**Remote-controlled crawler excavator with a rotating fork grapple**

**Who and why**
- The buyer is an integrator that equips one port's emergency team. The machine clears fallen timber, pipes and wreckage from sheds where nobody may stand.
- It is worked from a safe distance. In cleared areas, one person also works it from on board.

**Volume and cost**
- Two a year; build cost about €180,000 each.

**Work**
- 5 t class, and never over 6 t on the port's slabs.
- Lifts 300 kg at full reach and 500 kg within 4.3 m of the turning centre, rated to ISO 10567.
- Reaches at least 5.5 m from the turning centre at ground level.
- Grips round timber and pipe up to 400 mm lying on a slab, and pulls wreckage out of openings.
- Turns a held piece 80° each way and leans it sideways 35° each way.
- Climbs 15° ramps unladen.

**Site**
- Closed sheds: no exhaust. Eight-hour shifts.
- Supply: 400 V three-phase, 63 A, IEC 60309; 22 kW is allotted to the main drive.
- Gates: at most 2.3 m wide over the tracks.
- Aisles: the tail swings within 1.7 m of the turning centre.
- Rain, salt air and dust: electrics to IP54.

**Safety**
- Tip-over protection to ISO 12117.
- The tool must not strike the person on board.
- A lost command link stops all movement.

**Must fit**
- The site's other tools: flange ISO 9409-1-160-11-M12.
- The site's control software, which needs the tool's position and the load held.

**Maker**
- A steel fabricator.
- Its gantry mill takes 1,700 × 1,300 mm, with 800 mm under the beam. It has no line-boring machine.

The designer's answer:

## What the port's sheds ask for

The hard case is 300 kg held far out over the side of a machine 2.3 m wide at most. The others are 500 kg with the tool held level, a tip-over with a person aboard, and a tool that can reach that person.

A 1,600 mm gauge with 400 mm tracks gives 2,000 mm overall. The deck's corner lies √(1,130² + 950²) = 1,476 mm from the slew axis. The counterweight therefore hangs under the rear deck and adds nothing to the tail.

## Choices that shape the machine

| Question | Taken | Alternative, and why it loses |
|---|---|---|
| Energy | Trailing 400 V cable, slip ring, 22 kW motor | Battery: 8 h at half power is 88 kWh. At an assumed €400/kWh that is €35,000, a fifth of the build cost |
| Tool pitch | Cylinder through two rockers and a push link | Cylinder straight on the head's 250 mm lever: over 170° its arm falls to 250 × cos 85° = 22 mm, which gives 2 kN m where 8 are needed |
| Grip | Powered tilt and roll | Hung grapple: cheaper, but it swings and can't enter an opening level |
| Pivot bores | Bosses bored singly, welded on a mandrel | Line boring after welding: the shop has no machine for it |

## Reaching past 5.5 m

The boom measures 2,780 mm between pins and the arm 1,525 mm. With the arm fully out, boom foot to tool pin is 4,138 mm, and the tine tips lie 1,436 mm further. The foot pin stands 630 mm ahead of the slew axis and 1,240 mm up. Reach at ground level is √(5,574² − 1,240²) + 630 = 6,064 mm.

Boom and arm are plate boxes with 6 mm sides and 8 mm flanges, but the boom's belly is 15 mm because it carries the inside of the bend.

## What each axis needs and has

Torques in kN m at 21 MPa. The links' own weights are estimates.

| Axis | Needs | Has |
|---|---|---|
| Track, each | 15° ramp with rolling drag: 17.6 kN × 0.242 m ÷ 2 = 2.1 | 4.1 |
| Slew | Inertia about 29 t m² at full reach | 11: full speed, 54°/s, in about 2.5 s |
| Boom | 300 kg × 9.81 × 5.57 m = 16, plus about 30 for the links | 9,503 mm² × 21 MPa × 0.375 m = 75; 37 and 39 at the ends |
| Arm, fully out | 8, plus about 9 | 3,711 mm² × 21 MPa × 0.329 m = 25.6 |
| Pitch, curled, tool level | 500 kg × 9.81 × 1.265 m = 6.2, plus about 1.8 | 8.2, with the full bore relieved at 18 MPa |
| Tilt at 35° | 500 kg × 9.81 × 1.075 m × sin 35° = 3.0, plus about 0.7 | 4.0 |
| Roll, tool level | 500 kg gripped 0.3 m off its middle: 1.5 | 1.5 |
| Jaw | Grip | 4.2 ÷ 0.695 m = 6.0 kN at the tips |

At the relief, the slew pinion's tooth carries 12.8 kN m ÷ 0.24 m = 53 kN, so the pinion is case-hardened. A four-point ball ring, 700 mm outside, carries the upper body on 24 M14 bolts in each race. Holding valves keep the load on the boom's, arm's and jaws' cylinders from falling if a hose fails. The tool's cylinder has none yet, and must get one on its full bore.

## A grip that reaches under a log

Each jaw has three tines at 150 mm pitch. Open 40° each, the tips stand about 920 mm apart. A load cell sits between the roll actuator and the grapple, and no bolt bridges it. The roll actuator ends in the ISO 9409 flange. Below the cell the same flange follows, turned 15°, with the standard's 100 mm recess; with a spigot there, the site's tools would need an adapter. The grapple's own spigot is a ring welded into its top plate, and stands 6 mm out. A site tool below the cell sits 15° round, so it turns 75° one way and 105° the other. Stroke gauges on three cylinders, with angle sensors on slew, tilt and roll, give the tool's position.

## Keeping the tool off the operator

The joints' ranges together let the tool reach the cage. Mechanical stops tight enough to prevent that would also take away working range. The safety controller instead works out the grapple's place from two-channel sensors and stops it 300 mm short. A lost radio link drops the motor starter, the pilot oil's lock valve and the solenoids' supply. So does any axis that moves unbidden: with the starter left in, a main spool that sticks open would drive the tool on past the stop.

The cage's two hoops are 48.3 × 6 mm tube. Each hoop yields fully at (48.3³ − 36.3³) ÷ 6 × 355 MPa = 3.8 kN m.

## Plate where two a year can't pay for tooling

| Pieces | Material | Process, and what it asks |
|---|---|---|
| Frames, boom, arm, grapple | S355 | Laser-cut, some bent or rolled, welded; flanges sit 6 mm inside the sides to leave a fillet's ledge |
| Bosses, grapple's spigot | S355 | Turned from heavy tube, welded in |
| Floor, consoles, tank, cabinet | S235 | Laser-cut and bent; most casings are two L-shaped walls |
| Cage hoops | S355 | Mandrel-bent, one 150 mm radius |
| Pins | 42CrMo4 | Turned, induction hardened, ground |
| Bushes | Phosphor bronze | Turned, pressed in |
| Slew pinion | 16MnCr5 | Hobbed, case-hardened |
| Counterweight | Cast iron | Sand cast, 2° draft; one pocket takes the pilot pump's end |
| Motor canopy | DC01 | Spun |

Tracks, rollers, idlers, sprockets, travel drives, slew ring, cylinders, actuators, pump and valves are bought, not made. That serves the cost aim better than our own castings would.

## Two faces for the gantry

Two weldments need the gantry: it faces their seats for the slew ring, and cuts the hole for the slew drive's spigot. The centre frame (1,360 × 1,160 mm) and the deck's core (1,525 × 1,100 × 650 mm) are welded first and faced. The side frames and the outer deck are welded on afterwards, at least 200 mm from a seat, so that their heat does little to it.

## Oil and current across the joints

The supply enters on the undercarriage, where an arm takes the cable's pull off the plug. It rises through the centre swivel, which also passes the travel oil, so slewing is endless. Hoses follow the boom's back through rubber-lined guides and loop beside the arm pin. The wrist has its own valve bank, so one feed, one return and one load-sense line serve tilt, roll and jaws.

## Assembly and service

1. Build the undercarriage, fit the ring, lever on the tracks and tension them with grease.
2. Lower the deck with its counterweight and bolt it down, then fit the slew drive.
3. Pin on boom, arm and linkage, then the wrist and grapple built on the bench.
4. Fit tank, valves, pump set, cabinet, operator's station and cage.
5. Lay the hoses and cables, fill, bleed and calibrate.

One bolt on a flag keeps each pin, but the rocker pins are held at both ends. Every bushed pivot has a grease nipple. A hole in the base plate passes over each inner ring bolt as the deck slews.

## Check against the brief

| Target | Verdict |
|---|---|
| Under 6 t | 5,000 kg design mass; to be weighed |
| 300 kg at full reach | Not shown: tipping over the side estimated at 410 kg, of which ISO 10567 allows 75%, or 308; to be tested, and if it tips under 400 kg the counterweight must grow |
| 500 kg within 4.3 m | Missed with the pitch curled: 8.0 ÷ 8.2 = 98% of the hydraulic limit, where ISO 10567 allows 87%; tipping estimated at 680 kg, of which 75% is 510, to be tested likewise |
| Reach 5.5 m | Met: 6.06 m |
| 400 mm timber | Opening is ample; grip from the slab, and the pull on wreckage in an opening, to be tested |
| Turn 80°, lean 35° | Ranges met with the grapple: 90° and 40°; missed one way by a site tool below the load cell, which turns 90 − 15 = 75° there, until the roll actuator is bolted on 7.5° round, for at least 82.5° with either; holding 500 kg off its middle needs stronger actuators, then to be tested |
| 15° ramp | Torque is ample; grip to be tested |
| No exhaust | Met: electric |
| Eight-hour shift | Supply is continuous; oil temperature to be tested |
| 400 V, 63 A, 22 kW | Met when running: the 22 kW motor draws 41 A; its starting current must be checked against the 63 A fuses |
| Width 2.3 m | Met: 2.0 m |
| Tail 1.7 m | Met: 1.48 m |
| IP54 | Gasketed cabinet; to be tested, as are the finishes in salt air |
| ISO 12117 | Missed: about 25 kN sideways by calculation, and a sway of 250 mm leaves the hoop 313 − 250 = 63 mm from the seat's middle; to be tested once the cage is strengthened |
| Tool clear of the person | To be tested, also with a main spool held open |
| Link loss | To be tested |
| Tool flange | Met at the roll actuator and, turned 15°, below the load cell |
| Position and load data | Sensors fitted; accuracy to be tested, and the software's data interface to be asked of the buyer |
| €180,000 | Not costed, which needs the suppliers' prices; served by the cable, plate weldments and bought units |

The weak spots are these:
- The 500 kg rating has next to no margin with the boom at its lowest and with the pitch fully curled. Both reliefs on the tool cylinder's full bore must rise to 21 MPa, for 8.2 × 21 ÷ 18 = 9.6 kN m, if the wrist and its load cell prove to bear a sixth more. That leaves 8.0 ÷ 9.6 = 83%, so the tool's estimated weight must be checked. The boom's cylinder can stay: at its lowest the arm pin is 2,780 × sin 41.5° − 1,240 = 602 mm under the slab, and with the pin at slab level the boom has 57 kN m for at most 18 + 30 = 48.
- At the full 40° of tilt, 500 kg needs about 4.2 kN m, which is above the actuator's rating. With that load it stalls a little short of 40°. At the 35° that the brief asks for it has 4.0 for 3.7, but a grip 0.3 m off the piece's middle adds 500 kg × 9.81 × 0.3 m × cos 35° = 1.2, and the roll has nothing to spare. Both need stronger actuators.
- Only electronics keep the tool off the cage, and if a main spool sticks open, the tool may move on past their stop until the pump has run down. That run-on must be worked out for each axis; if it can use up the 300 mm, a valve must dump the pump's flow.
- The cage has no gussets, and its roof may sway about 250 mm in a tip-over. Heavier, gusseted hoops must be worked out that stay clear of the operator and the boom, with stronger bolts at their feet.
- Pins have 0.25 mm of play, the price of not line-boring.
- The trailing cable limits where the machine can go.

The model that follows doesn't have the pitch's higher lifting force, the stronger cage, the tool cylinder's holding valve, or the stronger and turned actuators yet, and its release waits for them all.

design.py (build123d, millimetres) builds the pieces and their assembly, and ends with product, the parts list, where each made piece names the folder of its shop programs. Part 1 of 7:

FILE: design.py
"""Remote-controlled 5 t crawler excavator with a tilting, rotating fork grapple.

It faces -x, the operator's cage is on the -y side, and the upper body slews about z.
Outlines are lists of (x, y) corners, or of (x, y, radius) circles that the edge runs round.
"""

import math
from collections import namedtuple

from build123d import *


# ---- Fits and fasteners
WELD_GAP = 0.4  # a cut hole over the boss or tube that is welded into it
PRESS = 0.08  # a bush over its seat; its bore is cut as much over, and closes when it is pressed in
PLAY = 0.08  # a shaft under its bore
# Bosses and lugs are bored singly, and then welded on a mandrel, which holds them in line to 0.2 and keeps the bushes' seats round
PIN_PLAY = 0.25  # a pin under its bores
SIDE_PLAY = 1  # beside each thrust face and eye
LEAD_IN = 1
CLEAR = {3: 3.4, 5: 5.5, 6: 6.6, 8: 9, 10: 11, 12: 13.5, 14: 15.5, 16: 17.5, 20: 22, 24: 26}
PITCH = {3: 0.5, 5: 0.8, 6: 1, 8: 1.25, 10: 1.5, 12: 1.75, 14: 2, 16: 2, 18: 1.5, 20: 2.5, 24: 3, 40: 1.5}
HEX_HEAD = {5: (8, 3.5), 6: (10, 4), 8: (13, 5.3), 10: (16, 6.4), 12: (18, 7.5), 14: (21, 8.8), 16: (24, 10), 20: (30, 12.5)}  # ISO 4017
WASHER = {5: (5.3, 10), 6: (7, 13), 8: (8.4, 15)}  # bore and diameter: ISO 7089 for M5, DIN 988 for M6, DIN 6798 for M8
BEND_R = {2: 2.5, 3: 4, 4: 5, 5: 6.5, 6: 10, 8: 14, 10: 18, 12: 25}  # inner radius for each thickness

# ---- Tracks
TRACK_WIDTH, LINK_PITCH, TRACK_LINKS, SPROCKET_TEETH = 400, 72.5, 76, 21
GAUGE = 1600
WHEEL_BASE = (TRACK_LINKS - SPROCKET_TEETH) * LINK_PITCH / 2
CORD_R = SPROCKET_TEETH * LINK_PITCH / math.tau
WHEEL_Z = 285
BELT_INNER_R, BELT_OUTER_R = 232, 268
TREAD_LENGTH, TREAD_SPLIT = 122, 24
GUIDE_LUG = (34, 28, 20, 22)  # length, height, width, inner face from the middle
CORE_BAR_D, TOOTH_CHANNEL, TOOTH_CHANNEL_R = 24, 34, 261  # the core bars lie on the cord line, and bridge the channel for the sprocket's teeth
FRAME_HALF, SIDE_T = 110, 10
SIDE_PLATE = [(-1130, 195, 20), (-1020, 88, 20), (770, 88, 20), (830, 150, 20), (830, 385, 10), (555, 385, 20), (520, 350, 20), (0, 350, 30), (-65, 485, 30),
              (-155, 485, 30), (-220, 350, 30), (-520, 350, 20), (-555, 385, 20), (-1130, 385, 20)]
GREASE_WINDOW, GREASE_WINDOW_AT = (200, 76), (-375, 252)
STONE_GUARD_T, STONE_GUARD_BOLTS = 12, [(-920 + k * 110, 145) for k in (-1, 0, 1)]
STONE_GUARD = [(-1055, 175, 10), (-1055, 135, 10), (-990, 72, 20), (-785, 72, 10), (-785, 175, 10)]
RIB_T, RIB_OFF = 15, 80  # idler guides and drive gussets, and how far above and below the wheels' axes they lie
ROOF_T, ROOF_X = 6, (-560, 560)
ROOF = [(-FRAME_HALF, 300), (-FRAME_HALF, 345), (0, 390), (FRAME_HALF, 345), (FRAME_HALF, 300)]
ROLLER_D, ROLLER_WAIST_D, ROLLER_WAIST = 130, 70, 92
ROLLER_Z = WHEEL_Z - BELT_INNER_R + ROLLER_D / 2
ROLLERS = [(x, ROLLER_Z) for x in range(-620, 621, 310)] + [(-110, 2 * WHEEL_Z - ROLLER_Z)]  # five below
ROLLER_SHIM = (17, 50, 2)  # bore, diameter and thickness; each pack is made up to fill the gap as welded, 1 to 3
ROLLER_AXLE, IDLER_AXLE, SEAL_COLLAR, COLLAR_OUT = (36, 70), (45, 80), 20, 8  # a shaft's and its seal collars' diameters; a collar's length, and what of it stands out
IDLER_RIM, IDLER_WIDTH, IDLER_BAND_T, IDLER_WEB_T, IDLER_HUB_D, RIM_PLAY = 40, 88, 14, 14, 104, 0.2
YOKE_T, YOKE_HALF, YOKE_HIGH, YOKE_X, YOKE_BACK_T, YOKE_BACK_HIGH = 12, 81, 100, (-55, 290), 25, 130
SHOE, SHOE_T, SHOE_HOLE = (160, 2 * (RIB_OFF - SIDE_PLAY)), 15, 40
IDLER_GUIDE_AHEAD, IDLER_WAY = 113, (310, 100)  # the guides' reach before the idler's axis; the slot's end and width
# Forward the idler takes up 100 of track, or 16 of wear; with the grease let out the track has 120 of slack, and comes over the idler
RECOIL, TENSION_RANGE = 20, [-50, 60]
SPRING_D, SPRING_WIRE, SPRING_FITTED, SPRING_FREE, SPRING_COILS = 150, 30, 330, 390, 7  # preset; 41 kN as fitted, 55 kN and a static 620 MPa at the stop
ADJUSTER_BORE, ADJUSTER_ROD, ADJUSTER_SEAT_T, ADJUSTER_PISTON, ADJUSTER_GLAND, ADJUSTER_STUD, VALVE_DROP = 56, 50, 25, 30, 20, 52, 20
BULKHEAD_T = 25
BULKHEAD = [(-FRAME_HALF, -85), (FRAME_HALF, -85), (FRAME_HALF, 5), (45, 72), (-45, 72), (-FRAME_HALF, 5)]
MOTOR_PLATE_T, MOTOR_PLATE_AHEAD = 25, 300
MOTOR_PLATE = [(12 - MOTOR_PLATE_AHEAD, -88, 12), (0, 0, 150), (12 - MOTOR_PLATE_AHEAD, 88, 12)]
GUSSET_PRONG = [(-110, -72), (-150, -25, 20), (-262, -25, 12)]  # beside the sprocket: from the drive's axis, and outward
DRIVE_SPIGOT, DRIVE_PCD, DRUM_D, DRUM_PCD, DRIVE_BOLTS, DRIVE_FLANGE_T, DRUM_FLANGE_T = 180, 220, 220, 252, 12, 20, 25
SPROCKET_T, SPROCKET_TIP_R, SPROCKET_SEAT_R, TOOTH_LAND, TOOTH_R = 28, 258, CORE_BAR_D / 2 + RIM_PLAY, 16, 12
TRAVEL_RATIO = 50

# ---- Centre frame and slewing gear, mostly
CENTRE_HALF = GAUGE / 2 - FRAME_HALF - SIDE_T
CENTRE_FLOOR_Z, CENTRE_FLOOR_T, CENTRE_TOP_Z, CENTRE_TOP_T, CENTRE_LENGTH = 250, 10, 532, 12, 840
CENTRE_TOP = [(-CENTRE_HALF, CENTRE_FLOOR_Z), (-CENTRE_HALF, 345), (-380, CENTRE_TOP_Z), (380, CENTRE_TOP_Z), (CENTRE_HALF, 345), (CENTRE_HALF, CENTRE_FLOOR_Z)]
CENTRE_LEGS = 580  # half the floor's length at the side frames
HAND_HOLE, BELLY_COVER_D, BELLY_COVER_T, BELLY_PCD, BELLY_BOLTS, BELLY_DRAIN = 360, 430, 10, 396, 6, 12
WEB_X, WEB_T, WEB_WAYS = 330, 15, [(y, 400) for y in (-200, 200)]
INLET_AT, INLET_HOLE, INLET_BOLTS, FRAME_EARTH = (0, 400), 70, (85, 85), (-90, 330)
CABLE_ARM, CABLE_ARM_T, CLEAT_AT, CLEAT_HIGH, CLEAT_BOLTS = (520, 110, 60), 8, 470, 42, 46
PEDESTAL_D, PEDESTAL_T, SEAT_Z, PEDESTAL_DRAINS = 600, 10, 604, (20, [(0, -270), (0, 270)])
RING_SEAT_D, RING_SEAT_BORE, RING_SEAT_T = 630, 500, 25
# The centre frame and the deck's core are welded first, and are then small enough for the gantry, which faces their seats; the recess centres the race.
# What is welded on afterwards lies 200 or more from a seat
RECESS, RECESS_PLAY = 2, 0.2
RING_Z = SEAT_Z + RING_SEAT_T - RECESS
RING_D, BALL_PCD, BALL_D, RACE_HIGH, RING_HIGH, INNER_PCD, OUTER_PCD, RING_BOLTS = 700, 606, 22, 63, 75, 552, 664, 24
INNER_RACE_D, BASE_FACED_D, RING_NIPPLES = BALL_PCD - 2, 520, (97.5, 277.5)
# 53 kN on a tooth at the relief: 350 MPa at its case-hardened root, with no share taken by the next tooth
MODULE, RING_TEETH, PINION_TEETH, PINION_SHIFT, PINION_WIDTH, BACKLASH = 6, 80, 17, 0.5, 62, 0.4
PINION_X = MODULE * (RING_TEETH - PINION_TEETH) / 2
PINION_TOOTH = MODULE * (math.pi / 2 + 2 * PINION_SHIFT * math.tan(math.radians(20)))
SPLINE = (8, 46, 54, 9)  # ISO 14 straight-sided spline, 8 x 46 x 54, teeth 9 wide
SLEW_SPIGOT, SLEW_FLANGE_D, SLEW_FLANGE_T, SLEW_PCD, SLEW_BOLTS, SLEW_RATIO = 130, 200, 25, 172, 8, 26
SWIVEL_D, SWIVEL_PCD, SWIVEL_FLANGE_T, SWIVEL_FLATS, SWIVEL_HEAD_D, SWIVEL_SPINDLE_D, SWIVEL_TUBE = 130, 170, 15, 80, 110, 90, (40, 28)
SWIVEL_STOP_T, SWIVEL_FLOAT, SWIVEL_STOP_X, SWIVEL_STOP_BOLTS = 8, 3, (-195, 50), [(-172, -22), (-172, 22)]
SLIP_RING_HIGH, ENCODER_BOLTS, TETHER_T, TETHER_X, TETHER_WIDE = 200, 80, 2, -140, 76
ACCESS_D, ACCESS_R, ACCESS_ANGLE, ACCESS_BOLTS, ACCESS_T = 70, 262, 120, 100, 6

# ---- Deck
BASE_Z, BASE_T, BASE_X, BASE_HALF = RING_Z + RING_HIGH - RECESS, 20, (-650, 415), 400
FRAME_Z = BASE_Z + BASE_T
DECK_X, DECK_HALF, DECK_Z = (-1110, 1130), 950, 920
RAIL, RAIL_WALL, CHANNEL_HIGH, CHANNEL_WALL = 70, 3, 140, 6
SKIRT_PLATE, SKIRT_BOLT_AT, SQUARE_WASHER = (150, 200, 6), (-10, 13), (50, 5)  # DIN 436 for M16
INNER_X, INNER_HALF = (DECK_X[0] + RAIL, DECK_X[1] - RAIL), DECK_HALF - RAIL
MAIN_HALF, MAIN_T = 110, 20
MAIN_OUT = MAIN_HALF + MAIN_T
CROSS_X, CROSS_T, CORE_HALF = 400, 15, 550  # the cross plate ends with the deck's core, and wings carry it on to the skirt
PILLAR_HOLES = [(x, side * 340) for x in (-500, 340) for side in (-1, 1)]  # the core is screwed to four pillars while it is faced
DECK_T = 12
BOOM_FOOT, BOOM_RAM_FOOT = (-630, 1240), (-879, 960)
MAIN_PLATE = [(DECK_X[0], FRAME_Z, 0), (CROSS_X, FRAME_Z, 0), (CROSS_X, DECK_Z, 0), (-90, DECK_Z + 150, -150), (*BOOM_FOOT, 110),
              (-1010, 1140, -120), (DECK_X[0] + 15, 975, 15)]
MAIN_WAYS = [(-280, 820), (0, 790)]  # for hoses
TOWER_WEB_X, TOWER_WEB_HIGH, TOWER_WAY_UP = -650, 330, 190
OUTRIGGER_X, OUTRIGGER_T = -600, 10
BALLAST_X, BALLAST_HALF, BALLAST_HIGH, BALLAST_WALL, BALLAST_DRAFT = (425, 1050), 870, 188, 44, 2
BALLAST_RIBS = sorted([0, *(side * y for side in (-1, 1) for y in (240, *range(400, 731, 110)))])  # the stand bolts end over pockets
BALLAST_BOLTS, BALLAST_THREAD = [(x, y) for x in (590, 885) for y in (BALLAST_RIBS[2], BALLAST_RIBS[-3])], 46
RING_NOTCH = [(330, MAIN_OUT), (330, 230, 20), (170, 365, 20), (-170, 365, 20), (-330, 230, 20), (-330, MAIN_OUT)]  # over the ring's bolts

# ---- Pivots, inside
Bush = namedtuple("Bush", "bore d length flange_d")
BUSH_55, BUSH_50, BUSH_45, BUSH_30 = Bush(55, 65, 60, 90), Bush(50, 60, 55, 80), Bush(45, 55, 50, 70), Bush(30, 38, 40, 50)
FLANGE_T, SEAL_WIDE, SEAL_DEEP, SEAL_SQUEEZE = 6, 3, 3.5, 0.4
Sleeve = namedtuple("Sleeve", "d bore length")
Flag = namedtuple("Flag", "spigot r reach bolt t")
BIG_FLAG, SMALL_FLAG = Flag(40, 31, 65, 12, 8), Flag(22, 19, 38, 8, 6)
Pin = namedtuple("Pin", "d length flag capped")
END_WASHER_D, END_WASHER_T = 70, 8
EYE_WIDTH = 60
EYE_HALF = EYE_WIDTH / 2 + SIDE_PLAY
EYE_BUSH_D = {65: 75, 50: 60, 40: 48, 30: 36}  # for each pin
FOOT_NIPPLE, ROD_NIPPLE, JAW_NIPPLE = 135, 45, 60  # the way that an eye's nipple points, from the cylinder's axis
FORK_SEAL_DEEP, FORK_NIPPLE_AT, GUN_HOLE = 4, 8.5, 30

# ---- Boom: x runs from the foot pin to the arm pin, y toward the belly
BOOM_LENGTH, BOOM_ANGLE, BOOM_RANGE = 2780, 116.5, [-15, 105]
BOOM_HALF, BOX_SIDE_T, BOX_FLANGE_T, BOX_LIP = 105, 6, 8, 6
BOOM_BELLY_T, BELLY_SHORT = 15, 24  # the belly carries the bend's inside; it ends this far before the foot pin, at the boss
BOOM_HEEL, BOOM_BACK, BOOM_NOSE, BOOM_BELLY = (0, 0, 71), (1305, -110, 695), (2690, -79, 84), (1335, 48, -600)
BOOM_SIDE = [BOOM_HEEL, BOOM_BACK, BOOM_NOSE, BOOM_BELLY]
BOOM_RAM_EYE, ARM_RAM_FOOT = (1420, -430), (1518, -968)
EAR_T, BACK_LUG_T = 15, 20
BOOM_EAR = [(2445, -281, 12), (2765, -26, 94), (2385, -152, 12)]
BELLY_LUG = [(1210, -535, 0), (1200, -585, 0), (1690, -585, 0), (1640, -463, 0), (1640, -263, -195), (*BOOM_RAM_EYE, 60), (1245, -430, -105)]
BACK_LUG = [(1290, -700, 0), (1290, -809, 0), (1275, -985, -175), (*ARM_RAM_FOOT, 48), (1618, -872, -85), (1730, -680, 0), (1716, -654, 0)]
LUG_BAFFLE_AT = 1150  # from the nose: a baffle stands under each end of the back lugs
NOSE_LEG = 150  # the nose plate is bent over and butts on the back
BOOM_GUIDES = ((0, 450), (0, 1050), (1, 150), (1, 600))  # hose guides: which straight of the back, and how far along it
BOOM_PLUG_AT, LASHING_AT, LASHING_EYE = (1410, -700), (2600, -140), (90, 46, 12, 22)  # the eye's length, height, thickness and hole

# ---- Arm: x runs from the arm pin to the tool pin, y toward the belly
ARM_LENGTH, ARM_ANGLE, ARM_RANGE, ARM_HALF = 1525, 220, [-70, 55], 80
ARM_ROOT, ARM_SHOULDER, ARM_TIP, ARM_THROAT = (0, 0, 70), (98, -327, 80), (ARM_LENGTH, 0, 60), (260, 165, -150)
ARM_NOSE = (1480, -45, 55)
ARM_RAM_EYE, TOOL_RAM_FOOT, ROCKER_PIVOT = (-396, -277), (150, -478), (1358, -15)
CROWN = [(*ARM_RAM_EYE, 68), (-10, -170, 400), (*TOOL_RAM_FOOT, 88), (390, -460, -100), (540, -270, 30), (520, -115, 30), (90, -125, 30), (-165, -60, -150)]
CROWN_RIB, CROWN_RIB_AT, CROWN_RIB_ANGLE = (145, 14, 6), (-8, -360), 100
ARM_GUIDES = (650, 1080)
ROCKER_LENGTH, PUSH_LENGTH, LINK_T = 400, 380, 15
PUSH_HALF = 55

# ---- Head: x runs from the tool pin to the push link's pin, y along the tool
HEAD_ANGLE, HEAD_RANGE, HEAD_PINS = 163, [-50, 120], 250
HEAD_PLATE_Y, HEAD_PLATE_T, HEAD_PLATE_X = 75, 25, (100, 450)
# The ears reach down over the tilt actuator, and step up where the yoke's rear cheek swings out
HEAD_EAR = [(0, 0, 58), (297, 0, 45), (400, -10, -55), (428, 88, 30), (446, 213, 12), (200, 213, 12), (156, 188, -30), (48, 145, 20)]
EAR_BOLTS = [(73, 112), (173, 55)]

# ---- Wrist and grapple: the tilt axis is x, and z points back to the head
WRIST_AT, TILT_RANGE, ROLL_RANGE, JAW_RANGE = (320, 190), [-40, 40], [-90, 90], [0, 40]
TILT_D, TILT_HALF, TILT_PCD, TILT_BOLTS, TILT_PAD = 170, 140, 110, 6, (170, 96)
TILT_FOOT = (220, 140)
TILT_FLANGE_D, TILT_SHIM_T = 150, 2  # the shims are cut from 1 to 3 mm sheet, to fill the yoke's gap as welded
TILT_SPIGOT, TILT_SPIGOT_DEEP, TILT_PLUG_HEAD = 50, 14, (70, 6)  # a plug takes each cheek's shear: 52 kN and 77 MPa on its seat at the reliefs
WRIST_T, YOKE_FLOOR_T, YOKE_FLOOR_Z, YOKE_FLOOR_X, YOKE_FLOOR_HALF = 15, 20, -105, (-235, 165), 125
WRIST_SIDE_T, YOKE_SIDE_Z, YOKE_SLOT, YOKE_SLOT_AT = 6, (-144, -20), (100, 22), (-70, -68)
YOKE_SIDE = [(YOKE_FLOOR_X[0], YOKE_SIDE_Z[0], 12), (YOKE_FLOOR_X[1], YOKE_SIDE_Z[0], 12), (YOKE_FLOOR_X[1], YOKE_SIDE_Z[1], 6), (YOKE_FLOOR_X[0] - 25, YOKE_SIDE_Z[1], 12)]
YOKE_CHEEK = [(YOKE_FLOOR_HALF, YOKE_FLOOR_Z), (YOKE_FLOOR_HALF, 5, 100), (95, 110, 40)]  # half of the front one
REAR_CHEEK_R = 80
ROLL_D, ROLL_HIGH, ROLL_PCD, ROLL_BOLTS = 240, 120, 200, 8
TOOL_FLANGE_D, TOOL_PCD, TOOL_SPIGOT, DOWEL = 200, 160, 100, (12, 24)  # ISO 9409-1-160-11-M12
CELL_HIGH, CELL_BORE, CELL_NECK, CELL_FLANGES = 50, 60, 125, (18, 24)  # the upper flange's thickness, and the lower one's
CELL_STAGGER, CELL_SCREW_WAY = 15, 19  # the lower flange's holes lie between those for the upper one's screws
ROLL_Z = YOKE_FLOOR_Z - YOKE_FLOOR_T
CELL_Z = ROLL_Z - ROLL_HIGH
GRAPPLE_Z = CELL_Z - CELL_HIGH
GRAPPLE_HALF, GRAPPLE_TOP_HALF, GRAPPLE_TOP_T = 130, YOKE_FLOOR_HALF, 25
GRAPPLE_SIDE_Z, GRAPPLE_WINDOW, GRAPPLE_WINDOW_Z = (-465, -150), (120, 54), CELL_Z - CELL_FLANGES[0] / 2
JAW_PIVOT, JAW_RAM_FOOT = (70, -510), (195, -215)
CHEEK = [(-JAW_PIVOT[0], JAW_PIVOT[1], 58), (*JAW_PIVOT, 58), (190, -390, 30), (*JAW_RAM_FOOT, 40), (135, GRAPPLE_SIDE_Z[1] - 30, 30),
         (-135, GRAPPLE_SIDE_Z[1] - 30, 30), (-JAW_RAM_FOOT[0], JAW_RAM_FOOT[1], 40), (-190, -390, 30)]
CHEEK_WINDOWS = (44, [(-75, -385), (75, -385)])
VALVE_RIB, VALVE_RIB_T, VALVE_RIB_HALF = [(0, -620), (90, -560, 40), (95, GRAPPLE_SIDE_Z[1], 12), (0, GRAPPLE_SIDE_Z[1])], 8, 102  # from the rear cheek
JAW_VALVE_BLOCK, JAW_VALVE_FOOT_T, GRIP_ACCUMULATOR = (160, 136, 100), 8, (130, 115, 40)  # the accumulator's diameter, length and rounding
# Jaw: x outward from its pivot, y back to the head
JAW_TUBE_AT, JAW_TUBE_D, JAW_TUBE_WALL, JAW_BAR_AT, JAW_BAR_D, CRANK_PIN_AT = (-8, -180), 70, 8, (10, -565), 32, (90, -165)
TINE_PITCH, TINE_T, TUBE_CAP_T, JAW_RAM_AT, JAW_EYE_WIDTH = 150, 20, 6, -75, 30
# The tine's hollow and tooth reach under a log of up to 450 that lies on the ground
TINE = [(*JAW_TUBE_AT, 50), (-135, -350, -150), (-30, -500, -40), (-50, -560, 6), (-54, -622, -34), (-60, -692, 8), (-30, -585, 90), (-130, -380, 205)]
CRANK = [(0, 0, 46), (*JAW_TUBE_AT, 50), (*CRANK_PIN_AT, 34)]
JAW_WEB_T = 8

# ---- Cylinders: x runs from the foot pin to the rod's pin, y toward the guard
Ram = namedtuple("Ram", "bore rod tube closed stroke foot_pin rod_pin eye_r port_side lowering_port", defaults=[None])
BOOM_RAM, ARM_RAM, TOOL_RAM = Ram(110, 55, 125, 1150, 650, 65, 65, 56, -1, 0), Ram(85, 50, 100, 1198, 850, 50, 50, 45, 1, 1), Ram(75, 45, 90, 942, 680, 50, 50, 45, -1)
JAW_RAM = Ram(50, 28, 62, 360, 105, 40, 30, 26, 0)
RAM_HEEL, NECK, RAM_CAP, PORT_D, PORT_HIGH = 53, 115, 72, 34, 24
LOWERING_VALVE, LOWERING_VALVE_HIGH, LOWERING_SCREW = 60, 36, (17, 14)  # the holding valve on the port that carries the load
Guard = namedtuple("Guard", "length width deep offset taper")
BOOM_GUARD, ARM_GUARD, TOOL_GUARD = Guard(1210, 180, 90, 190, 20), Guard(1120, 156, 90, 190, 20), Guard(1000, 120, 60, 150, 110)
GUARD_T, GUARD_AHEAD, GUARD_GAP = 4, 30, 1.5
BRACKET_T, BRACKET_HALF, BRACKET_END, BRACKET_BOLTS, GUARD_CHEEK_T = 10, 28, -8, (-60, -28), 6
GAUGE_D, GAUGE_ROD, GAUGE_RISE, GAUGE_PAD, GAUGE_FOOT = 34, 12, 45, 12, (30, 80, 8)

# ---- Operator's station
FLOOR_X, FLOOR_Y, FLOOR_T, FLOOR_LIP, FLOOR_RISE = (-1075, 235), (-920, -150), 10, 66, 58
FLOOR_Z = DECK_Z + FLOOR_RISE + FLOOR_T
FLOOR_BOLTS = [(-920, -840), (-920, -230), (-480, -840), (-690, -230), (212, -840), (212, -440)]
Casing = namedtuple("Casing", "x y length width high t")
LEFT_CONSOLE, RIGHT_CONSOLE = Casing(-112, -835, 595, 140, 350, 3), Casing(-227, -270, 825, 140, 314, 3)
CONSOLE_TOP_T = 15  # the cage stands on it
Hatch = namedtuple("Hatch", "size at bolts")
LEFT_HATCH, RIGHT_HATCH, HATCH_T, HATCH_RIM = Hatch((276, 180), (48, 112), (5, 4)), Hatch((200, 180), (-278, 104), (4, 4)), 3, 16
SEAT_BOX_T, SEAT_BOLTS = 4, (300, 260)
POD, POD_AT, POD_LEAN, POD_CAP_T = (200, 50, 220, 3), (-255, 1335), 25, 6
RIGHT_POD_Y = -310
POD_WAY, POD_WAY_DOWN, RIGHT_WAY_UP = 24, 70, 210  # for the levers' cables
LEVER_BOLTS = 100
TUBE_D, TUBE_R = 48.3, 150
# In S355 a hoop bears 3.8 kN m, and the cage 25 kN sideways: a tip-over's 6.2 kJ (ISO 12117) sway the roof by 250, and the seat's middle is 313 from the hoop
TUBE_WALL = 6
CAGE_Y, CAGE_HALF = -525, 340
CAGE_TOP_Z, CAGE_KNEE, CAGE_BROW_X, CAGE_WAIST, CAGE_CHIN = 2620, (420, 2240), -640, (-935, 1750), (-1000, 1210)
LEFT_LEG, RIGHT_LEG = (110, 1640), (545, 1930)
CROSS_D, CROSS_TUBES = 42.4, [(-470, CAGE_TOP_Z), (220, CAGE_TOP_Z), (CAGE_KNEE[0], 2305)]
POST_PITCH = 330
FOOT, FOOT_BOLTS = (130, 80, 15), (100, 50)  # 30 kN on a bolt when the tube yields
HAND_RAIL_D, HAND_RAIL = 20, [(-955, 1700), (-255, 1885), (560, 1885)]
SCREEN = [(CAGE_WAIST[0] - 10, HAND_RAIL[0][1]), HAND_RAIL[1], HAND_RAIL[2], (CAGE_KNEE[0] + 5, CAGE_KNEE[1]), (CAGE_KNEE[0] + 5, CAGE_TOP_Z + 5, TUBE_R),
          (CAGE_BROW_X - 5, CAGE_TOP_Z + 5, TUBE_R)]
SCREEN_PITCH, SCREEN_WIRE = 12.7, 2  # half-inch welded mesh
SCREEN_FRAME_T, SCREEN_FRAME = 3, 22

# ---- Power unit and electrics
VALVE_BOX, VALVE_BOX_RISE = Casing(-910, 555, 340, 650, 405, 3), 100
TRAY_T, LID_T = 8, 3
RIM, RIM_T, RIM_BOLTS_OFF, RIM_LIP, HOOD_EAR_LONG = 25, 4, 14, 8, 300  # both hoods stand on flat trays, screwed down by a rim or by two ears
ACCUMULATOR, ACCUMULATOR_AT, ACCUMULATOR_PORT = (106, 145), (0, 265), 18  # 0.14 L between 35 and 18 bar: some 25 strokes of a spool
TANK, TANK_FLOOR_T, TANK_LID_T, TANK_RIM = Casing(-470, 620, 460, 440, 628, 4), 8, 8, 35
FILTER_AT, FILTER_D, FILTER_BOLTS = (-90, -60), 100, 140
SUCTION_AT, SUCTION_HOLE, SUCTION_FLANGE_D, SUCTION_FLANGE_T, SUCTION_PCD, SUCTION_D = (120, 85), 92, 150, 12, 124, 64  # a hose of 51 bore: 1 m/s
CLEAN_OUT_AT, CLEAN_OUT_HOLE, CLEAN_OUT_D, CLEAN_OUT_PCD, CLEAN_OUT_T, CLEAN_OUT_GASKET_T = (90, 60), 180, 236, 212, 6, 2
PLUG_AT, PLUG_D, PLUG_PITCH, PLUG_WAY, PLUG_SEAL = (150, -130), 20, 1.5, 50, (20.7, 28, 1.5)  # DIN 908 M20 x 1.5
MAIN_VALVE_AT, MAIN_VALVE_BOLTS = (60, 530), (300, 240)
SENSE_IN, SENSE_OUT = (-138, -90, 225), (180, 35, 215)  # the main valve's load-sense ports: from the wrist, and to the pump
COOLER_AT, COOLER_BOLTS = (740, 680), (440, 180)
MOTOR_AT, STAND_HIGH, STAND_WIDE, STAND_LEG_T, STAND_TOP_T, STAND_FOOT = (870, 130), 435, 360, 10, 20, 80
STAND_WINDOW = (200, 330)
MOTOR_PCD, MOTOR_FLANGE_D, MOTOR_FLANGE_T, MOTOR_SPIGOT, MOTOR_HIGH = 300, 350, 20, 250, 710  # IEC frame 180, flange FF300
MOTOR_SHAFT, MOTOR_KEY = (48, 110), (14, 3.5)  # DIN 6885 key 14 x 9
SPIGOT_HIGH, COUPLING_D, COUPLING_Z, COUPLING_GAP, COUPLING_HUB = 5, 95, -103, 26, 50
BELL_LONG, BELL_WALL, BELL_FOOT_T = 204, 12, 24
PUMP_SPIGOT, PUMP_SPIGOT_HIGH, PUMP_PCD, PUMP_FLANGE_D, PUMP_FLANGE_T = 160, 8, 200, 235, 20  # ISO 3019-2, four bolts
PUMP_CASE, PUMP_CASE_D, PUMP_BOSS, PUMP_BLOCK, PUMP_SHAFT_D = (200, 190, 250), 164, 96, (130, 130), 32
PILOT_PUMP, REGULATOR, REGULATOR_DOWN = (90, 90), (50, 56, 85), 70
PUMP_WELL, PUMP_WELL_AT, PUMP_WELL_DRAIN = (270, 170), (820, 130), 12  # the pilot pump hangs through the deck, in a pocket of the counterweight
CANOPY_T, CANOPY_R, CANOPY_HIGH, CANOPY_FLAT = 1.5, 190, 115, 60
RACK_X, RACK_Y, RACK_TOP_Z, RACK_TUBE, RACK_WALL, RACK_SOLE_T, RACK_TOP_T, RACK_LOW_Z = (460, 1130), (-930, -140), 1722, 50, 3, 10, 12, 985
CABINET, MOUNT_HIGH = Casing(800, -550, 540, 480, 685, 3), 30
CABINET_FEET, RIM_WASHER, VENTS = (480, 440), (6.4, 17, 3), [(0, 260), (0, 620)]  # DIN 7349 washers
DRIVER_BOX, DRIVER_BOX_AT, DRIVER_BOX_T, DRIVER_LID, DRIVER_LID_BOLTS = (430, 250, 135), (820, 1495), 2, (440, 320), (380, 296)
DRIVER_BOX_BOLTS = (380, 200)
BOARD, BOARD_HOLES, BOARD_PITCH, STANDOFF = (110, 150, 1.6), (100, 140), 120, 8
SOCKETS = {"solenoids": (0, -50), "power": (-40, -25), "bus in": (-40, 25), "bus out": (40, 25), "sensor 1": (-25, 60), "sensor 2": (0, 60), "sensor 3": (25, 60)}
Grommet = namedtuple("Grommet", "bore hole wall")
BOX_GROMMET, HOSE_GROMMET, TRAY_GROMMET = Grommet(32, 40, 5), Grommet(12, 18, 3), Grommet(62, 70, TRAY_T)
WEB_GROMMET, PLATE_GROMMET, RIB_GROMMET = Grommet(90, 100, CROSS_T), Grommet(90, 100, MAIN_T), Grommet(32, 40, VALVE_RIB_T)
GLAND_D, GLAND_BORE, GLAND_HOLE = 40, 32, 40.2  # M40 x 1.5
PANEL_NUT_HOLE = 8.7  # self-clinching nut M6
COVER, COVER_AT, COVER_RIM = (420, 460), (0, 280), 30
Gasket = namedtuple("Gasket", "size wide t")
COVER_GASKET, LID_GASKET, RIM_GASKET = Gasket((376, 416), 8, 1.5), Gasket((438, 280), 10, 1.5), Gasket((550, 490), 10, 4.5)
WASHER_T = 1  # washers under the covers and the cabinet's rim stop the squeeze at a third
HOOD_EARTH, TRAY_EARTH, DECK_EARTH, PUMP_EARTH = (-40, 595), (0, -30), (270, -550), (640, 40)
ISOLATOR_AT, HANDLE_AT, HANDLE_BOLTS, KNOB_AT = (100, 595), (200, 585), 140, (163, 49)
Unit = namedtuple("Unit", "at length width high bolt")
CONTACTOR, SUPPLY, BATTERY = Unit((-105, 125), 260, 150, 160, 6), Unit((-140, -30), 160, 110, 130, 6), Unit((-120, -160), 150, 100, 190, 6)
SAFETY, FUSES = Unit((140, 185), 170, 60, 150, 6), Unit((140, 110), 100, 40, 90, 6)
GYRO, COMPUTER = Unit((140, 0), 130, 130, 110, 6), Unit((120, -140), 220, 90, 220, 6)
RADIO, BEACON = Unit((790, -740), 200, 130, 130, 6), Unit((620, -888), 80, 80, 120, 6)
UNIT_EAR, UNIT_FOOT_T = 22, 5
MANIFOLD_BOLTS, STOP_BOLTS = (130, 446), 90


# ======== Drawing aids

LOW = (Align.CENTER, Align.CENTER, Align.MIN)
HIGH = (Align.CENTER, Align.CENTER, Align.MAX)
FLIP = Rot(180, 0, 0)


def polar(radius, angle):
    return Vector(radius * math.cos(math.radians(angle)), radius * math.sin(math.radians(angle)))


def heading(v):
    return math.degrees(math.atan2(v.Y, v.X))


def ring_of(count, circle, start=0):
    return [tuple(polar(circle / 2, start + 360 * k / count))[:2] for k in range(count)]


def grid_of(size, at=(0, 0)):
    return [(at[0] + i * size[0] / 2, at[1] + j * size[1] / 2) for i in (-1, 1) for j in (-1, 1)]


def rounded_path(points, radii, closed=False):
    """Lines through the points, with an arc of its radius at each corner."""
    points, marks, edges = [Vector(*p) for p in points], [], []
    for k, (p, r) in enumerate(zip(points, radii)):
        if not r or not closed and k in (0, len(points) - 1):
            marks.append([p])
            continue
        a, b = (points[k - 1] - p).normalized(), (points[(k + 1) % len(points)] - p).normalized()
        half = math.acos(a.dot(b)) / 2
        marks.append([p + a * (r / math.tan(half)), p + (a + b).normalized() * (r / math.sin(half) - r), p + b * (r / math.tan(half))])
    for k, mark in enumerate(marks):
        if len(mark) == 3:
            edges.append(Edge.make_three_point_arc(*mark))
        if closed or k < len(marks) - 1:
            edges.append(Edge.make_line(mark[-1], marks[(k + 1) % len(marks)][0]))
    return Wire(edges)


def face_up(edges):
    face = Face(Wire(edges))
    return face if face.normal_at().Z > 0 else -face


def outline(corners):
    """A face with corners (x, y), or (x, y, fillet radius)."""
    return face_up(rounded_path([c[:2] for c in corners], [c[2] if len(c) > 2 else 0 for c in corners], closed=True).edges())


def hexagon(across):
    return outline(ring_of(6, across / math.cos(math.radians(30))))


def tangent(a, b):
    """The ends of the straight edge from circle a to circle b; a positive radius lies on its left."""
    span = Vector(b[0] - a[0], b[1] - a[1])
    right = polar(1, heading(span) - math.degrees(math.asin((b[2] - a[2]) / span.length)) - 90)
    return Vector(*a[:2]) + right * a[2], Vector(*b[:2]) + right * b[2]


def wrapped(circles, closed):
    """Edges that run round the circles anticlockwise; a negative radius makes a hollow."""
    count, edges = len(circles), []
    lines = [tangent(circles[k], circles[(k + 1) % count]) for k in range(count - (not closed))]
    for k, line in enumerate(lines):
        if circles[k][2] and (k or closed):
            start, before = lines[k - 1][1], lines[k - 1]
            edges.append(Edge.make_tangent_arc(start, before[1] - before[0], line[0]))
        edges.append(Edge.make_line(*line))
    return edges


def contour(circles):
    return face_up(wrapped(circles, closed=True))


def inset(circles, by):
    return [(x, y, r - by) for x, y, r in circles]


def flange_section(circles, t):
    """The section of a box girder's flange, a lip inside the side plate's edge along these circles."""
    outer, inner = (wrapped(inset(circles, by), closed=False) for by in (BOX_LIP, BOX_LIP + t))
    return face_up([*outer, Edge.make_line(outer[-1] @ 1, inner[-1] @ 1), *inner, Edge.make_line(inner[0] @ 0, outer[0] @ 0)])


def sheet_faces(points, t):
    """Corners of both faces of a bent sheet: the one through the points, and the one t to its right."""
    points = [Vector(*p) for p in points]
    rights = [polar(1, heading(b - a) - 90) for a, b in zip(points, points[1:])]
    near, far = [], []
    for p, a, b in zip(points, rights[:1] + rights, rights + rights[-1:]):
        turn = a.cross(b).Z
        radii = (0, 0) if abs(turn) < 1e-9 else (BEND_R[t], BEND_R[t] + t) if turn > 0 else (BEND_R[t] + t, BEND_R[t])
        q = p + (a + b) * (t / (1 + a.dot(b)))
        near.append((p.X, p.Y, radii[0]))
        far.append((q.X, q.Y, radii[1]))
    return near, far


def bent(points, t):
    near, far = sheet_faces(points, t)
    return outline(near + far[::-1])


def holes(d, points):
    """Round holes in the sketch that is being drawn."""
    with Locations(*points):
        Circle(d / 2, mode=Mode.SUBTRACT)


def drill(d, depth, points, plane=Plane.XY):
    """Holes in the part that is being built, from the plane against its normal."""
    with Locations(*[plane.location * Pos(*p) for p in points]):
        Cylinder(d / 2, depth, align=HIGH, mode=Mode.SUBTRACT)


def block(x, y, z, mode=Mode.ADD):
    with Locations((sum(x) / 2, sum(y) / 2, sum(z) / 2)):
        Box(abs(x[1] - x[0]), abs(y[1] - y[0]), abs(z[1] - z[0]), mode=mode)


def barrel(d, start, end, plane=Plane.XY, at=(0, 0), mode=Mode.ADD):
    with Locations(plane.location * Pos(*at, min(start, end))):
        Cylinder(d / 2, abs(end - start), align=LOW, mode=mode)


def half_section(points):
    """The (radius, z) section of a round piece."""
    return Plane.XZ * outline(points)


def gear_outline(teeth, root_r, tip_r, thickness, rounding=0):
    """Involute teeth at 20 degrees, the first on +x; thickness is a tooth's at the pitch circle."""
    pitch_r = MODULE * teeth / 2
    base_r = pitch_r * math.cos(math.radians(20))

    def half(r):
        angle = math.acos(min(base_r / r, 1))
        return math.degrees(thickness / 2 / pitch_r + math.tan(math.radians(20)) - math.radians(20) - math.tan(angle) + angle)

    low = root_r + rounding
    radii = [low + (tip_r - low) * f for f in ((0, 0.15, 0.4, 0.7, 1) if rounding else (0, 0.5, 1))]
    foot, hollow = (half(low) + math.degrees(rounding * share / root_r) for share in (1, 1 - math.sqrt(0.5)))
    edges = []
    for k in range(teeth):
        at, step = 360 * k / teeth, 360 / teeth
        for side in (-1, 1):
            flank = [polar(r, at + side * half(r)) for r in radii]
            edges += [Edge.make_three_point_arc(*flank[i:i + 3]) for i in range(0, len(flank) - 1, 2)]
            if rounding:
                edges.append(Edge.make_three_point_arc(polar(root_r, at + side * foot), polar(low - rounding * math.sqrt(0.5), at + side * hollow), flank[0]))
        edges.append(Edge.make_three_point_arc(polar(tip_r, at - half(tip_r)), polar(tip_r, at), polar(tip_r, at + half(tip_r))))
        edges.append(Edge.make_three_point_arc(polar(root_r, at + foot), polar(root_r, at + step / 2), polar(root_r, at + step - foot)))
    return face_up(edges)


def spline_corners(play=0):
    count, minor, major, wide = SPLINE
    corners = []
    for k in range(count):
        for d, side in ((minor, -1), (major, -1), (major, 1), (minor, 1)):
            across = (wide - play) / 2
            corners.append(tuple(polar((d - play) / 2, 360 * k / count + side * math.degrees(math.asin(2 * across / (d - play)))))[:2])
    return corners


def flag_bolt(at, angle, flag=BIG_FLAG):
    return tuple(Vector(*at) + polar(flag.reach, angle))[:2]


# ======== Sizes that follow from the others

BUSHED = 2 * (FLANGE_T + SIDE_PLAY)  # what two flanged bushes add to a boss between its ears
ROLLER_SHAFT = 2 * (FRAME_HALF - ROLLER_SHIM[2])
FOOT_BOSS = Sleeve(110, BUSH_55.d, 2 * MAIN_HALF - BUSHED)
FOOT_COLLAR = Sleeve(100, BUSH_55.bore, MAIN_T)
RAM_FOOT_BOSS = Sleeve(100, BOOM_RAM.foot_pin, MAIN_OUT - EYE_HALF)
BELLY_HALF = BOOM_HALF - BOX_SIDE_T
BELLY_BOSS = Sleeve(100, BOOM_RAM.rod_pin, BELLY_HALF - EYE_HALF)
ROOT_BOSS = Sleeve(100, BUSH_50.d, 2 * BOOM_HALF - BUSHED)
CROWN_BOSS = Sleeve(80, BUSH_50.bore, ARM_HALF + EAR_T - EYE_HALF)
TIP_BOSS = Sleeve(90, BUSH_45.d, 2 * ARM_HALF + 4)
HEAD_HALF = (TIP_BOSS.length + BUSHED) / 2
ROCKER_HALF = HEAD_HALF + EAR_T + 2
ROCKER_BOSS = Sleeve(100, BUSH_50.d, 2 * ROCKER_HALF - BUSHED)
FORK_BOSS = Sleeve(TIP_BOSS.d, BUSH_50.d, ROCKER_HALF - BUSHED / 2 - EYE_HALF)
JAW_BOSS = Sleeve(70, BUSH_30.d, 2 * GRAPPLE_HALF - BUSHED)
JAW_EYE_HALF = JAW_EYE_WIDTH / 2 + SIDE_PLAY
SHORT_SPACER, LONG_SPACER = (Sleeve(55, JAW_RAM.foot_pin + 1, GRAPPLE_HALF + side * JAW_RAM_AT - JAW_EYE_HALF) for side in (1, -1))
SPRING_SEAT = SPRING_FITTED + ADJUSTER_SEAT_T
BULKHEAD_AT = SPRING_SEAT + TENSION_RANGE[1] + 5  # behind the idler's bridge
FLOOR_SPACER, BOX_SPACER = Sleeve(40, CLEAR[12], FLOOR_RISE), Sleeve(40, CLEAR[12], VALVE_BOX_RISE)
GRAPPLE_SPIGOT = Sleeve(TOOL_SPIGOT - PLAY / 2, CELL_BORE, GRAPPLE_TOP_T)  # it stands 6 out of the top plate, and leaves a ledge below for its weld

FOOT_PIN = Pin(BUSH_55.bore, 2 * MAIN_OUT, BIG_FLAG, False)
RAM_FOOT_PIN = Pin(BOOM_RAM.foot_pin, 2 * MAIN_OUT, BIG_FLAG, False)
BELLY_PIN = Pin(BOOM_RAM.rod_pin, 2 * BELLY_HALF, BIG_FLAG, False)
BACK_PIN = Pin(ARM_RAM.foot_pin, 2 * (EYE_HALF + BACK_LUG_T), BIG_FLAG, False)
BOOM_PIN = Pin(BUSH_50.bore, 2 * (BOOM_HALF + EAR_T), BIG_FLAG, False)
CROWN_PIN = Pin(BUSH_50.bore, 2 * (ARM_HALF + EAR_T), BIG_FLAG, False)
ROCKER_PIN = Pin(BUSH_50.bore, 2 * (ROCKER_HALF + LINK_T), BIG_FLAG, True)
HEAD_PIN = Pin(BUSH_45.bore, 2 * (HEAD_HALF + EAR_T), BIG_FLAG, False)
JAW_PIN = Pin(BUSH_30.bore, 2 * (GRAPPLE_HALF + WRIST_T), SMALL_FLAG, False)
JAW_RAM_PIN = JAW_PIN._replace(d=JAW_RAM.foot_pin)
CRANK_PIN = Pin(BUSH_30.bore, 2 * (JAW_EYE_HALF + WRIST_T), SMALL_FLAG, False)
# The way that each pin's flag points, in its link's own frame
FLAG = {"foot": -60, "ram foot": -15, "belly": -100, "back": 115, "ear": -145, "lever": -35, "tool ram": 180, "rocker": 0, "link": 180,
        "tool": 0, "push": 180, "jaw": 90, "jaw ram": -100, "crank": 125}

SEAT_Y = (LEFT_CONSOLE.y + LEFT_CONSOLE.width / 2, RIGHT_CONSOLE.y - RIGHT_CONSOLE.width / 2)
SEAT_X = (LEFT_CONSOLE.x - LEFT_CONSOLE.length / 2 + 10, LEFT_CONSOLE.x + LEFT_CONSOLE.length / 2 - 10)
SEAT_HIGH = RIGHT_CONSOLE.high
SEAT_AT = (sum(SEAT_X) / 2 - 40, sum(SEAT_Y) / 2)
LEFT_FOOT = (LEFT_LEG[0], CAGE_Y - CAGE_HALF, FLOOR_Z + LEFT_CONSOLE.high + CONSOLE_TOP_T)
RIGHT_FOOT = (RIGHT_LEG[0], CAGE_Y + CAGE_HALF, RACK_TOP_Z)
POST_FEET = [(CAGE_CHIN[0], CAGE_Y + side * POST_PITCH / 2, FLOOR_Z) for side in (-1, 1)]
POD_WAY_AT = tuple(Vector(*POD_AT) + polar(POD_WAY_DOWN, POD_LEAN - 90))[:2]
RIGHT_TOP_Z = FLOOR_Z + RIGHT_CONSOLE.high + LID_T
RIGHT_POD_DOWN = (POD_AT[1] - RIGHT_TOP_Z) / math.cos(math.radians(POD_LEAN))  # from a pod's middle to the console
RIGHT_WAY_X = POD_AT[0] + polar(RIGHT_POD_DOWN, POD_LEAN - 90).X
SCREEN_Y = CAGE_Y + CAGE_HALF + TUBE_D / 2
SEAT_STOP_AT, RACK_STOP_AT = (-50, LEFT_CONSOLE.y), (960, -840)
RACK_POSTS = grid_of((RACK_X[1] - RACK_X[0] - RACK_TUBE, RACK_Y[1] - RACK_Y[0] - RACK_TUBE), (sum(RACK_X) / 2, sum(RACK_Y) / 2))
RACK_BOLTS = grid_of((480, 620), CABINET[:2])
STAND_BOLTS = grid_of((220, STAND_WIDE + 2 * STAND_FOOT - 50), MOTOR_AT)
TANK_BOLTS = grid_of((TANK.length - 80, TANK.width + TANK_RIM), TANK[:2])


def foot_bolts(at, along_x=True):
    return grid_of(FOOT_BOLTS if along_x else FOOT_BOLTS[::-1], at)


def tray_feet(casing):
    return grid_of((casing.length - 110, casing.width - 60))


def unit_bolts(unit):
    return [(side * (unit.length + UNIT_EAR) / 2, 0) for side in (-1, 1)]


def shifted(points, by):
    return [(x + by[0], y + by[1]) for x, y in points]


def ram_head(ram):
    return ram.closed - NECK - 2


def gauge_feet(ram):
    return (ram_head(ram) - ram.stroke + 30, ram_head(ram) - 90)


def gauge_bolts(ram):
    return [(x, side * (GAUGE_FOOT[1] / 2 - 10)) for x in gauge_feet(ram) for side in (-1, 1)]


# ======== Pivot parts

def make_sleeve(sleeve, greased=False, nipple_at=None):
    """A boss, collar or spacer; a greased one has an M6 hole for its nipple, at its middle if no place is given."""
    r, b, n, c = sleeve.d / 2, sleeve.bore / 2, sleeve.length, LEAD_IN
    with BuildPart() as part:
        revolve(half_section([(b + c, 0), (r - c, 0), (r, c), (r, n - c), (r - c, n), (b + c, n), (b, n - c), (b, c)]), Axis.Z)
        if greased:
            drill(6, r, [(0, nipple_at or n / 2)], Plane.YZ.offset(r))
    return part.part


def make_bush(bush):
    """The flange takes the side thrust and holds the dust seal."""
    r, b, f, c = (bush.d + PRESS) / 2, (bush.bore + PRESS) / 2, bush.flange_d / 2, LEAD_IN / 2
    recess = bush.bore / 2 + SEAL_WIDE
    with BuildPart() as part:
        revolve(half_section([(b + c, -bush.length), (r - LEAD_IN, -bush.length), (r, LEAD_IN - bush.length), (r, 0), (f, 0), (f, FLANGE_T),
                              (recess, FLANGE_T), (recess, FLANGE_T - SEAL_DEEP), (b, FLANGE_T - SEAL_DEEP), (b, c - bush.length)]), Axis.Z)
    return part.part


def make_dust_seal(bush, wide=SEAL_WIDE, deep=SEAL_DEEP):
    """Drawn free: its rim is squeezed in its seat, and its lip on the pin."""
    b = bush.bore / 2
    rim, lip = b + wide + SEAL_SQUEEZE, b - SEAL_SQUEEZE
    with BuildPart() as part:
        revolve(half_section([(b + 1, 0), (rim, 0), (rim, deep), (lip, deep), (lip, 2)]), Axis.Z)
    return part.part


def make_eye_bush(pin_d, wide):
    """Grease passes from the outer groove to the inner one. The lip seals in its ends are left out."""
    r, b, n, c = EYE_BUSH_D[pin_d] / 2, pin_d / 2, wide / 2, LEAD_IN / 2
    with BuildPart() as part:
        half = [(r - 0.8, 3), (r, 3), (r, n - c), (r - c, n), (b + c, n), (b, n - c), (b, 3), (b + 0.8, 3)]
        revolve(half_section(half + [(x, -z) for x, z in half[::-1]]), Axis.Z)
        drill(4, 2 * r, [(0, 0)], Plane.YZ.offset(r))
    return part.part


def radial(radius, angle, z=0):
    """The plane that touches a round of this radius, at this angle."""
    return Plane(polar(radius, angle) + Vector(0, 0, z), polar(1, angle + 90), polar(1, angle))


def bore_eye(pin_d, r, angle):
    """The bush's seat and the nipple's hole in the cylinder eye that is being built."""
    barrel(EYE_BUSH_D[pin_d], -EYE_WIDTH / 2, EYE_WIDTH / 2, mode=Mode.SUBTRACT)
    drill(6, r, [(0, 0)], radial(r, angle))

def make_pin(pin):
    """The spigot is welded into the flag; a capped pin takes an M12 end bolt."""
    r, s, c = (pin.d - PIN_PLAY) / 2, pin.flag.spigot / 2, 2 * LEAD_IN
    with BuildPart() as part:
        revolve(half_section([(0, -pin.length), (r - c, -pin.length), (r, c - pin.length), (r, 0), (s, 0), (s, pin.flag.t - LEAD_IN),
                              (s - LEAD_IN, pin.flag.t), (0, pin.flag.t)]), Axis.Z)
        if pin.capped:
            drill(12, 24, [(0, 0)], Plane((0, 0, -pin.length), z_dir=(0, 0, -1)))
    return part.part


def make_flag(flag, bolted=False):
    """It is welded to a pin's head, or bolted to its far end."""
    with BuildPart() as part:
        with BuildSketch():
            add(contour([(0, 0, flag.r), (flag.reach, 0, 1.5 * flag.bolt)]))
            holes(CLEAR[12] if bolted else flag.spigot + WELD_GAP, [(0, 0)])
            holes(CLEAR[flag.bolt], [(flag.reach, 0)])
        extrude(amount=flag.t)
    return part.part


def make_end_washer():
    with BuildPart() as part:
        with BuildSketch():
            Circle(END_WASHER_D / 2)
            holes(CLEAR[12], [(0, 0)])
        extrude(amount=END_WASHER_T)
    return part.part


# ======== Standard parts

def hex_bolt(d, length):
    across, high = HEX_HEAD[d]
    with BuildPart() as part:
        extrude(hexagon(across), high)
        Cylinder(d / 2, length, align=HIGH)
    return part.part


def cap_screw(d, length):
    """ISO 4762."""
    head_d, key = {3: (5.5, 2.5), 12: (18, 10)}[d]
    with BuildPart() as part:
        Cylinder(head_d / 2, d, align=LOW)
        Cylinder(d / 2, length, align=HIGH)
        extrude(Pos(0, 0, d) * hexagon(key), -0.55 * d, mode=Mode.SUBTRACT)
    return part.part


def hex_nut(d):
    """ISO 4032, or the gland's locknut."""
    across, high = {6: (10, 5.2), 16: (24, 14.8), 24: (36, 21.5), GLAND_D: (50, 9.5)}[d]
    with BuildPart() as part:
        extrude(hexagon(across), high)
        drill(d, high, [(0, 0)], Plane.XY.offset(high))
    return part.part


def make_ring(bore, outside, t):
    with BuildPart() as part:
        barrel(outside, 0, t)
        drill(bore, t, [(0, 0)], Plane.XY.offset(t))
    return part.part


def make_washer(d):
    return make_ring(*WASHER[d], WASHER_T)


def make_square_washer():
    side, t = SQUARE_WASHER
    with BuildPart() as part:
        with BuildSketch():
            Rectangle(side, side)
            holes(CLEAR[16], [(0, 0)])
        extrude(amount=t)
    return part.part


def make_dowel():
    with BuildPart() as part:
        Cylinder(DOWEL[0] / 2, DOWEL[1], align=LOW)
        chamfer(part.edges().filter_by(GeomType.CIRCLE), 1)
    return part.part


def make_grease_nipple():
    with BuildPart() as part:
        Cylinder(3, 5.5, align=HIGH)
        extrude(hexagon(7), 3)
        revolve(half_section([(0, 3), (3, 3), (2.45, 4.4), (2.45, 5.8), (3.25, 6.8), (3.25, 7.9), (1.6, 10.5), (0, 10.5)]), Axis.Z)
    return part.part


def make_standoff():
    with BuildPart() as part:
        Cylinder(2.1, STANDOFF, align=LOW)
        drill(3, STANDOFF, [(0, 0)], Plane.XY.offset(STANDOFF))
    return part.part


def make_clinch_nut(d):
    body, high, shank = {5: (8.7, 2, 6.4), 6: (11, 4, PANEL_NUT_HOLE)}[d]
    with BuildPart() as part:
        barrel(body, 0, high)
        barrel(shank, -0.9, 0)
        drill(d, high + 1, [(0, 0)], Plane.XY.offset(high))
    return part.part


def make_earth_stud():
    with BuildPart() as part:
        barrel(6, 0, 16)
    return part.part


def make_cable_gland():
    """Its insert has a hole for each cable, and grips them all; the bore is drawn open."""
    with BuildPart() as part:
        barrel(GLAND_D, -14, 0)
        extrude(hexagon(53), 11)
        barrel(46, 11, 46)
        extrude(Pos(0, 0, 18) * hexagon(53), 20)
        barrel(GLAND_BORE, -14, 46, mode=Mode.SUBTRACT)
    return part.part


def make_cabinet_vent():
    """A membrane plug: it passes air and the battery's gas, and no water or dust."""
    with BuildPart() as part:
        revolve(half_section([(14, -14), (GLAND_D / 2, -14), (GLAND_D / 2, 0), (30, 0), (30, 22, 6), (0, 22), (0, 12), (14, 12)]), Axis.Z)
    return part.part


# ======== Undercarriage

def belt_places(count, radius, start=0.0):
    """Frames at even steps of the cord line round the track, x along it and y inward."""
    arc, places = math.pi * CORD_R, []
    for k in range(count):
        turn, run = divmod((k + start) * TRACK_LINKS * LINK_PITCH / count, WHEEL_BASE + arc)
        swing = math.degrees(max(run - WHEEL_BASE, 0) / CORD_R)
        places.append(Rot(0, 0, 180 * turn) * Pos(min(run, WHEEL_BASE) - WHEEL_BASE / 2, 0) * Rot(0, 0, swing) * Pos(0, -radius))
    return places


def make_track():
    length, high, wide, inner = GUIDE_LUG
    with BuildPart() as part:
        with BuildSketch():
            SlotCenterToCenter(WHEEL_BASE, 2 * WHEEL_Z)
            SlotCenterToCenter(WHEEL_BASE, 2 * BELT_INNER_R, mode=Mode.SUBTRACT)
            with Locations(*belt_places(TRACK_LINKS // 2, WHEEL_Z, 0.25)):  # grooves between the tread blocks
                Rectangle(2 * LINK_PITCH - TREAD_LENGTH, 2 * (WHEEL_Z - BELT_OUTER_R), mode=Mode.SUBTRACT)
        extrude(amount=TRACK_WIDTH / 2, both=True)
        with BuildSketch():
            SlotCenterToCenter(WHEEL_BASE, 2 * WHEEL_Z + 20)
            SlotCenterToCenter(WHEEL_BASE, 2 * BELT_OUTER_R + 4, mode=Mode.SUBTRACT)
        extrude(amount=TREAD_SPLIT / 2, both=True, mode=Mode.SUBTRACT)
        with BuildSketch():  # the channel between the core bars' horns, where the sprocket's teeth run
            SlotCenterToCenter(WHEEL_BASE, 2 * TOOTH_CHANNEL_R)
        extrude(amount=TOOTH_CHANNEL / 2, both=True, mode=Mode.SUBTRACT)
        with BuildSketch():
            with Locations(*belt_places(TRACK_LINKS, CORD_R, 0.5)):
                Circle(CORE_BAR_D / 2)
        extrude(amount=inner, both=True)
        for z in (inner, -inner - wide):
            with BuildSketch(Plane.XY.offset(z)):
                with Locations(*belt_places(TRACK_LINKS, BELT_INNER_R - high / 2 + 1, 0.5)):
                    Trapezoid(length, high, 75)
            extrude(amount=wide)
    return part.part


def make_side_plate(outer):
    """The outer plate lets the grease gun through to the adjuster, and is cut away so that the sprocket comes off sideways."""
    with BuildPart() as part:
        with BuildSketch():
            add(outline(SIDE_PLATE))
            holes(CLEAR[16], ROLLERS)
            holes(CLEAR[12], STONE_GUARD_BOLTS)
            if outer:
                with Locations(GREASE_WINDOW_AT):
                    RectangleRounded(*GREASE_WINDOW, 25, mode=Mode.SUBTRACT)
                holes(2 * SPROCKET_TIP_R + 16, [(WHEEL_BASE / 2, WHEEL_Z)])
        extrude(amount=SIDE_T)
    return part.part


def make_stone_guard():
    with BuildPart() as part:
        with BuildSketch():
            add(outline(STONE_GUARD))
            holes(12, STONE_GUARD_BOLTS)
        extrude(amount=STONE_GUARD_T)
    return part.part


def make_idler_guide():
    """It ties the side plates, and its legs stiffen them and carry the idler's shoes."""
    (end, wide), rear = IDLER_WAY, ROOF_X[0] + WHEEL_BASE / 2
    with BuildPart() as part:
        half = [(rear, FRAME_HALF), (-IDLER_GUIDE_AHEAD, FRAME_HALF), (-IDLER_GUIDE_AHEAD, wide / 2, 20), (end, wide / 2, 30)]
        extrude(outline(half + [(c[0], -c[1], *c[2:]) for c in half[::-1]]), RIB_T)
    return part.part


def make_drive_gusset():
    """It closes the frame's box before the sprocket, and its prong backs the motor plate: under 180 MPa at the recoil's stop."""
    front, seat = ROOF_X[1] - WHEEL_BASE / 2, MOTOR_PLATE_T - FRAME_HALF
    with BuildPart() as part:
        extrude(outline([(front, -FRAME_HALF), (-MOTOR_PLATE_AHEAD, -FRAME_HALF), (-MOTOR_PLATE_AHEAD, seat), (GUSSET_PRONG[0][0], seat), *GUSSET_PRONG,
                         (GUSSET_PRONG[-1][0], FRAME_HALF), (front, FRAME_HALF)]), RIB_T)
    return part.part


def make_track_roof():
    with BuildPart() as part:
        extrude(Plane.YZ * bent(ROOF, ROOF_T), ROOF_X[1] - ROOF_X[0])
    return part.part


def make_bulkhead():
    with BuildPart() as part:
        with BuildSketch():
            add(outline(BULKHEAD))
            holes(CLEAR[24], [(0, 0)])
        extrude(amount=BULKHEAD_T)
    return part.part


def make_motor_plate():
    with BuildPart() as part:
        with BuildSketch():
            add(contour(MOTOR_PLATE))
            holes(DRIVE_SPIGOT + WELD_GAP, [(0, 0)])
            holes(CLEAR[12], ring_of(DRIVE_BOLTS, DRIVE_PCD))
        extrude(amount=MOTOR_PLATE_T)
    return part.part


def make_axle(axle, length):
    """The fixed shaft of a roller or idler, with a collar for each face seal and an M16 hole in each end."""
    (d, collar_d), half = axle, length / 2
    with BuildPart() as part:
        barrel(d, -half, half)
        for side in (-1, 1):
            barrel(collar_d, side * (half - SEAL_COLLAR), side * half)
        rims = part.edges().filter_by(GeomType.CIRCLE).sort_by(Axis.Z)
        chamfer([rims[0], rims[-1]], LEAD_IN)
        for side in (-1, 1):
            drill(16, 28, [(0, 0)], Plane((0, 0, side * half), z_dir=(0, 0, side)))
    return part.part


def make_wheel(rim, axle, length):
    """A wheel on its shaft; rim is half of its section's edge, from the middle to the hub's end."""
    bore, seal, end = (axle[0] + PLAY) / 2, (axle[1] + SIDE_PLAY) / 2, length / 2 - SEAL_COLLAR - RIM_PLAY
    half = [*rim, (seal, rim[-1][1]), (seal, end), (bore, end)]
    with BuildPart() as part:
        revolve(half_section(half + [(c[0], -c[1], *c[2:]) for c in half[::-1]]), Axis.Z)
    return part.part
